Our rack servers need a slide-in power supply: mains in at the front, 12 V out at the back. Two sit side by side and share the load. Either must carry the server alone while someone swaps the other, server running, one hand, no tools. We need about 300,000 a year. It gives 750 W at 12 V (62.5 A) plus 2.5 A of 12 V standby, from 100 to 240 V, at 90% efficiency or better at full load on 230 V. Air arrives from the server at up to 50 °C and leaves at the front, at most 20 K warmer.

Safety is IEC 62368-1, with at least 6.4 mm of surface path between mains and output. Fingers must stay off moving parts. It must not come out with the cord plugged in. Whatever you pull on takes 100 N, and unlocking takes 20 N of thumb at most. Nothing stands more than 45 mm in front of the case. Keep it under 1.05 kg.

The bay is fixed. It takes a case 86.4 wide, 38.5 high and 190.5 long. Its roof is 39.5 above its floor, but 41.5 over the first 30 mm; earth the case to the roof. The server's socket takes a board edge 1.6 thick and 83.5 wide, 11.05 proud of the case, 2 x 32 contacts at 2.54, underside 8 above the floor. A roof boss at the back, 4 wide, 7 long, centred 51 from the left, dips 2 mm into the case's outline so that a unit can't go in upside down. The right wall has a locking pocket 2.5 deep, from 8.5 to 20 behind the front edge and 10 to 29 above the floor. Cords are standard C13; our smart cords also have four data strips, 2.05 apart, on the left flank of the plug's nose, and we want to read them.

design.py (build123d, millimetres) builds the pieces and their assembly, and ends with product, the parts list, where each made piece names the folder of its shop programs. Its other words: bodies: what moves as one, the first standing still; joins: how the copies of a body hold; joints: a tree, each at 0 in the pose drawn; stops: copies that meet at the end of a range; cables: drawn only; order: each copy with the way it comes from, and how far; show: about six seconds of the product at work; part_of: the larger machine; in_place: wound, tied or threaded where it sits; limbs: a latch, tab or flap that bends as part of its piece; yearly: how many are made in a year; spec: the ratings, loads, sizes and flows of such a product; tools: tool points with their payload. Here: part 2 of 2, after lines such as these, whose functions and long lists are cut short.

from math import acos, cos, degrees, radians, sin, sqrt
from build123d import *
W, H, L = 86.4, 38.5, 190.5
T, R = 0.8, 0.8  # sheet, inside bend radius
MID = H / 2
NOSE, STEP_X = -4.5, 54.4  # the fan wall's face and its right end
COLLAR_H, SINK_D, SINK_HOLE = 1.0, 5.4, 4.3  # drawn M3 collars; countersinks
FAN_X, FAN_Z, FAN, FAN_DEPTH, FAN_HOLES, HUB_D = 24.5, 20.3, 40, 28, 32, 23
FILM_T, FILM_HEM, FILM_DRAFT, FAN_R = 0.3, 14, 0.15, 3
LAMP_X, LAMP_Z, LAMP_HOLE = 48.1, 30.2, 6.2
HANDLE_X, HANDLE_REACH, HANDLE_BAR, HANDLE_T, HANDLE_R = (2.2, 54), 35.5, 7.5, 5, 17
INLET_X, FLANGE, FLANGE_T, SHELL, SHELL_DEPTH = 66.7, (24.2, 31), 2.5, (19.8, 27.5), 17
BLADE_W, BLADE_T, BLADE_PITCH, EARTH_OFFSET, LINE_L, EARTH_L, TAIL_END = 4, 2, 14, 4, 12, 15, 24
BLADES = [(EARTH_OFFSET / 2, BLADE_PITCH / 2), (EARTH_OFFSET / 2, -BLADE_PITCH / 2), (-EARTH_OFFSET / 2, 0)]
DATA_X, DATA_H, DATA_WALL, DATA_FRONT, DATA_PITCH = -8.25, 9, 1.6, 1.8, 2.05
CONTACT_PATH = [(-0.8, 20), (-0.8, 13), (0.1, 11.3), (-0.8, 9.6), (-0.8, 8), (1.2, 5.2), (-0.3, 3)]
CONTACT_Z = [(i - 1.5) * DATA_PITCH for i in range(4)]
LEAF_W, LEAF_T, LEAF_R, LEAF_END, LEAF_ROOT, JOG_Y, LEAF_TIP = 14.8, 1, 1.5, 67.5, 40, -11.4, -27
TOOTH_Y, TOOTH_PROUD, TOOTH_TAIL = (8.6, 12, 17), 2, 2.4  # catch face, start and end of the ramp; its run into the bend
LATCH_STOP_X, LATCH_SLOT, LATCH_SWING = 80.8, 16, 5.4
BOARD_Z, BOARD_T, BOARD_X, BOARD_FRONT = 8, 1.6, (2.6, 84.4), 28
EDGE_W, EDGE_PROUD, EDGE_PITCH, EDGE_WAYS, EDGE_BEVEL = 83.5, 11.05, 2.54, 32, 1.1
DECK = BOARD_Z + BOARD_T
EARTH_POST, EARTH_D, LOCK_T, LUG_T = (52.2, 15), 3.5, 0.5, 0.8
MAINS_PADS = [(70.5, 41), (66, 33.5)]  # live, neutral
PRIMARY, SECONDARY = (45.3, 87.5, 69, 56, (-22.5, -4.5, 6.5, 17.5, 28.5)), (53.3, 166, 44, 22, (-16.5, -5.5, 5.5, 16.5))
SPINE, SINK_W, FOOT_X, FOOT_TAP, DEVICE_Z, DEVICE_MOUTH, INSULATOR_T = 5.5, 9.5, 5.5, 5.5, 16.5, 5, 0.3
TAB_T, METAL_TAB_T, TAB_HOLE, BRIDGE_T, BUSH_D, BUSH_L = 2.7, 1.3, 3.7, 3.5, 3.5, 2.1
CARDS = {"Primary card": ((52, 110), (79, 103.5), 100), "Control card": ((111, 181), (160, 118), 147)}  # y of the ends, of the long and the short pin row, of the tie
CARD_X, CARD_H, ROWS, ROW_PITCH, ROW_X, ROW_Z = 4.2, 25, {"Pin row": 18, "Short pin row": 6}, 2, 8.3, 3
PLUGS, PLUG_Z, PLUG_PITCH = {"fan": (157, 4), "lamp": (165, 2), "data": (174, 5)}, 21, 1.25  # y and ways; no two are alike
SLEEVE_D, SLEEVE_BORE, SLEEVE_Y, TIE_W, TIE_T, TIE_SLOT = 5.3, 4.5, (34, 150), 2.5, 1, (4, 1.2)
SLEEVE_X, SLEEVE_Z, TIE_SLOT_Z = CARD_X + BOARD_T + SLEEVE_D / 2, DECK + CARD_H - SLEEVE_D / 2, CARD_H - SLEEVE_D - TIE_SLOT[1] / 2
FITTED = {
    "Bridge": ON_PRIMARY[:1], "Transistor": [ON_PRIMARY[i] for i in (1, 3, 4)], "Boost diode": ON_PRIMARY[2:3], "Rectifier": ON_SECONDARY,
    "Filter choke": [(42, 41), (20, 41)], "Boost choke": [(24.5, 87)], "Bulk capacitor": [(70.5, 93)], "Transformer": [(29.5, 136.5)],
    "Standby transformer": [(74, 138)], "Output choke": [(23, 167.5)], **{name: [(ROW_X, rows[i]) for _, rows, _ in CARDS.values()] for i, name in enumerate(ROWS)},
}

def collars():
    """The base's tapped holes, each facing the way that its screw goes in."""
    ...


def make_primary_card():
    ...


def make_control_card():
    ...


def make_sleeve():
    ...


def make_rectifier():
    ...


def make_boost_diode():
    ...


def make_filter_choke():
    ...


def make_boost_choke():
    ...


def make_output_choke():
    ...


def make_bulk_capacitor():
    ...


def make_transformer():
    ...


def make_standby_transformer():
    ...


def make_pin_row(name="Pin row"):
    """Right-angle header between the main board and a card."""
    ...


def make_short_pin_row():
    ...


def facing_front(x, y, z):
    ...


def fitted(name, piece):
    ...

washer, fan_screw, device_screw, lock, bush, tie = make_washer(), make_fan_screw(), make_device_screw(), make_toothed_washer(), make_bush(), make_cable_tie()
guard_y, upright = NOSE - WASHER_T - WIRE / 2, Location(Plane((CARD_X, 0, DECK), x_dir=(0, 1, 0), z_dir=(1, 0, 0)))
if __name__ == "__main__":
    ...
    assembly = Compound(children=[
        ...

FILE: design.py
        *[Location((x - METAL_TAB_T, y, DECK + DEVICE_Z), (0, -90, 0)) * bush for x, y in FITTED["Transistor"]],  # Insulating bush
        *fitted("Boost diode", make_boost_diode()),  # Boost diode
        *fitted("Rectifier", make_rectifier()),  # Rectifier
        *fitted("Filter choke", make_filter_choke()),  # Filter choke
        *fitted("Boost choke", make_boost_choke()),  # Boost choke
        *fitted("Bulk capacitor", make_bulk_capacitor()),  # Bulk capacitor
        *fitted("Transformer", make_transformer()),  # Transformer

        *fitted("Standby transformer", make_standby_transformer()),  # Standby transformer
        *fitted("Output choke", make_output_choke()),  # Output choke
        *fitted("Pin row", make_pin_row()),  # Pin row
        *fitted("Short pin row", make_short_pin_row()),  # Short pin row
        upright * make_primary_card(),  # Primary card-1
        upright * make_control_card(),  # Control card-1
        facing_front(SLEEVE_X, SLEEVE_Y[1], SLEEVE_Z) * make_sleeve(),  # Sleeve-1
        *[Location((SLEEVE_X, y, SLEEVE_Z)) * tie for *_, y in CARDS.values()],  # Cable tie
    ])


def made(name, material, finish, **more):
    return {name: {"folder": name.lower().replace(" ", "_"), "material": material, "finish": finish, **more}}


def bought(name, what, material, finish, grams, **more):
    return {name: {"bought": what, "material": material, "finish": finish, "grams": grams, **more}}


def copies(name, last, first=1):
    return [f"{name}-{i}" for i in range(first, last + 1)]


def put(names, way=(0, 0, 1), travel=45):
    return {"put": [names] if isinstance(names, str) else names, "from": list(way), "travel": travel}


def tapped(start, end, d=3, pitch=0.5):
    return {"male": False, "d": d, "pitch": pitch, "from": start, "to": end}


def sink_threads(_, __, length, apart, devices):
    return [tapped([0, y, DEVICE_Z], [SPINE, y, DEVICE_Z]) for y in devices] + [tapped([FOOT_X, s * apart / 2, 0], [FOOT_X, s * apart / 2, FOOT_TAP]) for s in (-1, 1)]


def lead(d, colour, *points):
    """A wire through points, heading at each from the one before to the one after."""
    ways = [(Vector(b) - Vector(a)).normalized() for a, b in zip(points[:1] + points[:-1], points[1:] + points[-1:])]
    return {"d": d, "finish": f"{colour} plastic", "through": [["case", list(p), list(way)] for p, way in zip(points, ways)]}


def to_plug(place, plug, way):
    """A lead's run through the sleeve, in one of ten places there, to its way of a plug on the control card."""
    r, turn = (1.6, radians(45 * place)) if place < 8 else (0.5, radians(180 * place))
    x, z, (middle, ways) = SLEEVE_X + r * cos(turn), SLEEVE_Z + r * sin(turn), PLUGS[plug]
    (mouth, end), y, face = SLEEVE_Y, middle + PLUG_PITCH * (way - (ways - 1) / 2), CARD_X + BOARD_T
    return [*[(x, run, z) for run in (mouth - 1, mouth + 2, end - 2, end + 1)], (face + 8, y - 2, DECK + PLUG_Z + 1.5), (face + 5.5, y, DECK + PLUG_Z), (face, y, DECK + PLUG_Z)]


def wiring():
    # Mains, earth, lamp and data leads, and the fan's beyond its frame
    tails = [(INLET_X + x, TAIL_END - 1, MID + z) for x, z in BLADES]
    yield lead(2.4, "brown", tails[1], (69.2, 28, 14), (69.5, 35, 18), (70.4, 40.3, 15.5), (*MAINS_PADS[0], DECK))
    yield lead(2.4, "blue", tails[0], (67.5, 29, 25), (66, 33, 18), (*MAINS_PADS[1], DECK))
    yield lead(2.4, "green", tails[2], (62, 28, 18.5), (55, 30, 14.5), (EARTH_POST[0], 27, 11.2), (EARTH_POST[0], EARTH_POST[1] + 8, BOARD_Z + 2))
    for i, (colour, y, z) in enumerate((("red", -3, 26.9), ("black", -2.4, 27.8), ("blue", -3, 28.5), ("yellow", -2.6, 29.5))):
        run = z + 1.5 + 0.3 * i
        yield lead(1.1, colour, (16.5, y, z - 2.4), (11, y, z - 0.2), (6, y, z + 0.6), (3.2, y + 2.5, z + 0.6), (3, 8, run), (3, 24, run), *to_plug(6 - i, "fan", i))
    for i, colour in enumerate(("black", "red")):
        x = LAMP_X + 2 * i - 1
        yield lead(1, colour, (x, NOSE + 8, LAMP_Z), (x, 22, LAMP_Z + 2), *[(run, 28 + 1.1 * i, 34.5) for run in (42, 14)], *to_plug(2 - i, "lamp", i))
    for i, (z, place) in enumerate(zip(CONTACT_Z, (7, 0, 8, 9))):
        x, y = INLET_X + DATA_X + CONTACT_PATH[0][0], CONTACT_PATH[0][1]
        yield lead(0.9, "grey", (x, y - 1, MID + z), (x - 1.5, y + 5, MID + z + 3), *[(run, 28 + i % 2, 32.3 + i // 2) for run in (46, 14)], *to_plug(place, "data", i))


FRONT, BACK, LEFT, RIGHT, BELOW = (0, -1, 0), (0, 1, 0), (-1, 0, 0), (1, 0, 0), (0, 0, -1)
ON_SINK_1, ON_SINK_2 = ["Bridge-1", "Boost diode-1", *copies("Transistor", 3)], copies("Rectifier", 4)
WOUND = [*copies("Filter choke", 2), "Boost choke-1", "Bulk capacitor-1", "Transformer-1", "Standby transformer-1", "Output choke-1"]
ALL_BLADES = [*copies("Line blade", 2), "Earth blade-1"]
FAN_NAME, RIVET_NAME = "fan 40 x 28 12 V 10 W 24 CFM 450 Pa, four-wire", "countersunk tubular rivet 2.2 x 3"
RIVETS, STANDOFFS = copies("Leaf rivet", 2) + copies("Wall rivet", 2), [*copies("Standoff", 5), "Earth standoff-1"]

product = {
    "name": "750 W hot-plug server power supply",
    "yearly": 300000,
    "part_of": "rack server",
    "pieces": {
        **made("Base", "galvanised steel DX51D", "zinc steel", threads=[tapped(list(c.origin), list(c.offset(T + COLLAR_H).origin)) for c in collars()]),
        **made("Cover", "galvanised steel DX51D", "zinc steel"),
        **made("Earthing clip", "phosphor bronze", "#c9ab92 metal", flexible=True),
        **made("Latch leaf", "stainless steel 420", "stainless steel"),
        **made("Thumb pad", "PC-ABS V0", "#7b2d3a plastic"),
        **made("Handle", "PA6-GF30", "#262626 plastic"),
        **made("Fan isolator", "PET", "clear", flexible=True),
        **made("Outer ring", "mild steel S235", "chrome"),
        **made("Inner ring", "mild steel S235", "chrome"),
        **made("Guard leg", "mild steel S235", "chrome"),
        **made("Inlet", "PBT-GF30 V0", "#3f78bf plastic"),
        **made("Line blade", "brass C260", "nickel"),
        **made("Earth blade", "brass C260", "nickel"),
        **made("Data block", "PBT-GF30 V0", "black plastic"),
        **made("Data contact", "phosphor bronze", "gold", flexible=True),
        **made("Liner", "PC V0", "black plastic", flexible=True),
        **made("Cover film", "PC V0", "black plastic", flexible=True),
        **made("Primary heat sink", "aluminium 6063-T6", "aluminium", threads=sink_threads(*PRIMARY)),
        **made("Secondary heat sink", "aluminium 6063-T6", "aluminium", threads=sink_threads(*SECONDARY)),
        **made("Primary thermal pad", "silicone", "grey rubber"),  # both pads are a ceramic-filled grade on glass cloth
        **made("Secondary thermal pad", "silicone", "grey rubber"),
        **made("Main board", "FR4", "green"),
        **made("Primary card", "FR4", "green"),
        **made("Control card", "FR4", "green"),
        **bought("Fan frame", FAN_NAME, "PBT-GF30 V0", "black plastic", 32),
        **bought("Fan impeller", FAN_NAME, "PBT-GF30 V0", "black plastic", 17),
        "Lamp": {"bought": "LED 5", "finish": "#2f9440 plastic"},
        **bought("Lamp holder", "panel clip for a 5 mm LED", "PA6 V0", "black plastic", 0.1, flexible=True),
        **bought("Fan screw", "thread-forming fan screw 4x12, pan head, cross recess", "steel", "chrome", 1.4,
                 threads=[{"male": True, "d": 4, "pitch": -1.4, "from": [0, 0, 0], "to": [0, 0, -12]}]),
        "Device screw": {"bought": "ISO7045 M3x10"},  # all M3 screws carry a locking patch
        **{name: {"bought": "ISO7045 M3x6"} for name in ("Handle screw", "Board screw", "Sink screw")},
        **bought("Earth screw", "pan head screw M3.5x6, cross recess", "steel", "zinc steel", 0.9, threads=[{"male": True, "d": EARTH_D, "pitch": 0.6, "from": [0, 0, 0], "to": [0, 0, -6]}]),
        **bought("Cover screw", "undercut countersunk screw M3x4, cross recess", "steel", "zinc steel", 0.3,
                 threads=[{"male": True, "d": 3, "pitch": 0.5, "from": [0, 0, -T], "to": [0, 0, -4]}]),
        **bought("Ear screw", "undercut countersunk thread-forming screw 3x7, cross recess", "steel", "zinc steel", 0.4,
                 threads=[{"male": True, "d": 3, "pitch": -1.1, "from": [0, 0, -T], "to": [0, 0, -7]}]),
        **bought("Washer", "washer DIN 433 4.3 x 8 x 0.5", "steel", "blackened steel", 0.14),
        **bought("Toothed washer", "toothed lock washer DIN 6797 J M3.5", "steel", "zinc steel", 0.09),
        **bought("Earth lug", "ring terminal M3.5 for 1 mm2", "copper", "tin", 0.6),
        **bought("Leaf rivet", RIVET_NAME, "steel", "blackened steel", 0.05, set=True),
        **bought("Wall rivet", RIVET_NAME, "steel", "blackened steel", 0.05, set=True),

        **bought("Standoff", "self-clinching standoff M3x8 for sheet from 0.63 mm, hole 5.4", "steel", "zinc steel", 1, threads=[tapped([0, 0, 0], [0, 0, BOARD_Z])]),
        **bought("Earth standoff", "self-clinching standoff M3.5x8 for sheet from 0.63 mm, hole 5.4", "steel", "zinc steel", 0.9, threads=[tapped([0, 0, 0], [0, 0, BOARD_Z], EARTH_D, 0.6)]),
        **bought("Insulating bush", "shoulder washer for TO-220, M3, sleeve 3.5 x 2.1", "PPS-GF40", "black plastic", 0.06),
        **bought("Sleeve", "silicone glass-fibre sleeving, bore 4.5, wall 0.4, 4 kV, 200 C", "silicone", "black rubber", 1.2),
        **bought("Cable tie", "cable tie 2.5 x 100, heat-stabilised", "PA6 V0", "white plastic", 0.1, flexible=True),
        **bought("Bridge", "bridge rectifier GBU 600 V 15 A, loss 6 W", "epoxy", "black plastic", 4),
        **bought("Transistor", "MOSFET TO-220 600 V 60 milliohm, loss 4 W", "epoxy", "black plastic", 2),
        **bought("Boost diode", "silicon carbide diode TO-220FP 650 V 8 A, loss 3 W", "epoxy", "black plastic", 2),
        **bought("Rectifier", "MOSFET TO-220FP 40 V 1.5 milliohm, loss 2.5 W", "epoxy", "black plastic", 2),
        **bought("Filter choke", "common-mode ring choke 2 x 4 mH 10 A, loss 0.6 W", "ferrite", "copper", 20),
        **bought("Boost choke", "powder ring choke 600 uH 10 A, loss 3 W", "ferrite", "copper", 62),
        **bought("Output choke", "ring choke 0.5 uH 70 A, loss 1.2 W", "ferrite", "copper", 22),
        **bought("Bulk capacitor", "electrolytic capacitor 470 uF 450 V, 25 x 50", "aluminium", "#4a2a2a plastic", 42),
        **bought("Transformer", "resonant transformer ER35, 16:1:1, triple-insulated primary, leakage 9 uH, 62.5 A, loss 5 W", "ferrite", "#3a3a3a plastic", 95),
        **bought("Standby transformer", "flyback transformer PQ20/20, triple-insulated primary and bias windings, 3 A, loss 0.8 W", "ferrite", "#d8c23a plastic", 24),
        **bought("Pin row", "right-angle pin header 1 x 18, 2 mm", "brass", "black plastic", 1),
        **bought("Short pin row", "right-angle pin header 1 x 6, 2 mm", "brass", "black plastic", 0.3),
    },
    "bodies": {"case": ["Base-1"], "impeller": ["Fan impeller-1"]},
    "joins": [
        *[[c, "Base-1", "press"] for c in STANDOFFS],  # clinched: the sheet flows round the head and into a groove
        *[[leg, r, "weld"] for leg in copies("Guard leg", 2) for r in ("Outer ring-1", "Inner ring-1")],  # cross-wire resistance welds
        *[[c, "Base-1", "stake"] for c in RIVETS],
        *[[c, "Latch leaf-1", "stake"] for c in copies("Leaf rivet", 2)],
        ["Thumb pad-1", "Latch leaf-1", "overmould"],
        *[["Inlet-1", c, "overmould"] for c in ALL_BLADES],
        *[["Data block-1", c, "overmould"] for c in copies("Data contact", 4)],
        ["Data block-1", "Inlet-1", "weld"],  # ultrasonic
        ["Lamp holder-1", "Base-1", "snap"],
        ["Lamp-1", "Lamp holder-1", "snap"],
        ["Fan isolator-1", "Fan frame-1", "glue"], ["Cover film-1", "Cover-1", "glue"],  # both self-adhesive
        *[[f"Cable tie-{i}", held, "tie"] for i, card in enumerate(CARDS, 1) for held in ("Sleeve-1", f"{card}-1")],
        *[[c, "Main board-1", "solder"] for c in ON_SINK_1 + ON_SINK_2 + WOUND],  # chokes and bulk capacitor are also bedded in silicone
        *[[f"{row}-{i}", board, "solder"] for i, card in enumerate(CARDS, 1) for row in ROWS for board in ("Main board-1", f"{card}-1")],
    ],
    "joints": [{"name": "fan", "type": "hinge", "on": "case", "moves": "impeller", "at": [FAN_X, 0, FAN_Z], "axis": [0, 1, 0]}],
    # The leaf bends all along from its front rivet
    "limbs": [{"name": "latch", "of": "Latch leaf-1", "box": [[-12, LEAF_TIP - 1, -LEAF_W], [4, LEAF_ROOT, LEAF_W]], "at": [W - T - LEAF_T / 2, LEAF_ROOT, MID], "axis": [0, 0, -1],
               "range": [0, LATCH_SWING], "with": ["Thumb pad-1"]}],
    "stops": [{"joint": "latch", "at": LATCH_SWING, "between": ["latch", "Base-1"]}],
    "cables": list(wiring()),
    "order": [
        {"group": "primary", "steps": [put("Primary heat sink-1"), put("Primary thermal pad-1", LEFT), put(ON_SINK_1, LEFT), put(copies("Insulating bush", 3), LEFT),
                                       put(copies("Device screw", 5), LEFT)]},
        {"group": "secondary", "steps": [put("Secondary heat sink-1"), put("Secondary thermal pad-1", LEFT), put(ON_SINK_2, LEFT), put(copies("Device screw", 9, 6), LEFT)]},
        *[{"group": f"card{i}", "steps": [put(f"{card}-1"), put([f"{row}-{i}" for row in ROWS], RIGHT)]} for i, card in enumerate(CARDS, 1)],
        {"group": "board", "steps": [put("Main board-1"), put(WOUND), put("@primary"), put("@secondary"), put(copies("Sink screw", 4), BELOW), put("@card1"), put("@card2")]},
        {"group": "guard", "steps": [put(copies("Guard leg", 2)), put(["Outer ring-1", "Inner ring-1"], BACK)]},
        {"group": "latch", "steps": [put("Latch leaf-1"), put("Thumb pad-1", FRONT)]},
        {"group": "data", "steps": [put(copies("Data contact", 4)), put("Data block-1", FRONT)]},
        {"group": "inlet", "steps": [put(ALL_BLADES), put("Inlet-1", FRONT), put("@data", BACK)]},
        {"group": "cover", "steps": [put("Cover-1"), put("Cover film-1", BELOW), {"put": copies("Earthing clip", 2), "path": [[0, -3.5, 0], [0, 0, 20]]}]},
        put("Base-1"), put(STANDOFFS, BELOW),
        {"put": ["@latch"], "path": [[-3, 0, 0], [0, -90, 0]]}, put(RIVETS, RIGHT),
        {"put": ["Liner-1"], "path": [[0, 0, 7.5], [0, 180, 0]]},
        {"put": ["@board"], "path": [[0, 0, 3], [0, 180, 0]]}, put(copies("Board screw", 5)),
        put("@inlet"), put("Toothed washer-1"), put("Earth lug-1"), put("Toothed washer-2"), put("Earth screw-1"),
        put("Lamp holder-1", FRONT), put("Lamp-1", BACK, 12),
        put(["Fan frame-1", "Fan impeller-1"]), put("Fan isolator-1"),
        put(copies("Washer", 4), FRONT), put("@guard", FRONT), put(copies("Fan screw", 4), FRONT),
        put("Sleeve-1"), {"put": copies("Cable tie", 2), "in_place": "tied"},
        put("@cover"), put(copies("Cover screw", 4)), put(copies("Cover screw", 8, 5), LEFT),
        put("Handle-1", FRONT), put("Handle screw-1", FRONT), put("Ear screw-1", LEFT),
    ],
    "show": [{"light": True, "seconds": 0.5}, {"move": {"fan": 2160}, "seconds": 3, "steady": True}, {"light": False, "seconds": 0.5},
             {"move": {"latch": LATCH_SWING}, "seconds": 1}, {"move": {"latch": 0}, "seconds": 1}],
    "spec": {
        "size": [W + TOOTH_PROUD, L + EDGE_PROUD + HANDLE_REACH - NOSE, FAN_Z + FAN / 2 + FILM_T], "grams": 910, "watts": 750,
        "volts": 230,  # it takes 100 to 240
        "live": {c: 400 for c in ON_SINK_1 + ["Bulk capacitor-1", "Primary heat sink-1"]},
        "mates": [["Inlet-1", "C14"], ["Fan frame-1", "fan 40"]],
        "swap": {"pull": FRONT, "grip": "Handle-1", "release": "latch", "tools": False},
        "air": {"in": BACK, "watts": 74, "rise": 15},
        "amps": {"Line blade-1": 10, "Line blade-2": 10},
        "loads": [{"on": "Handle-1", "newtons": 100, "way": FRONT}],
    },
}
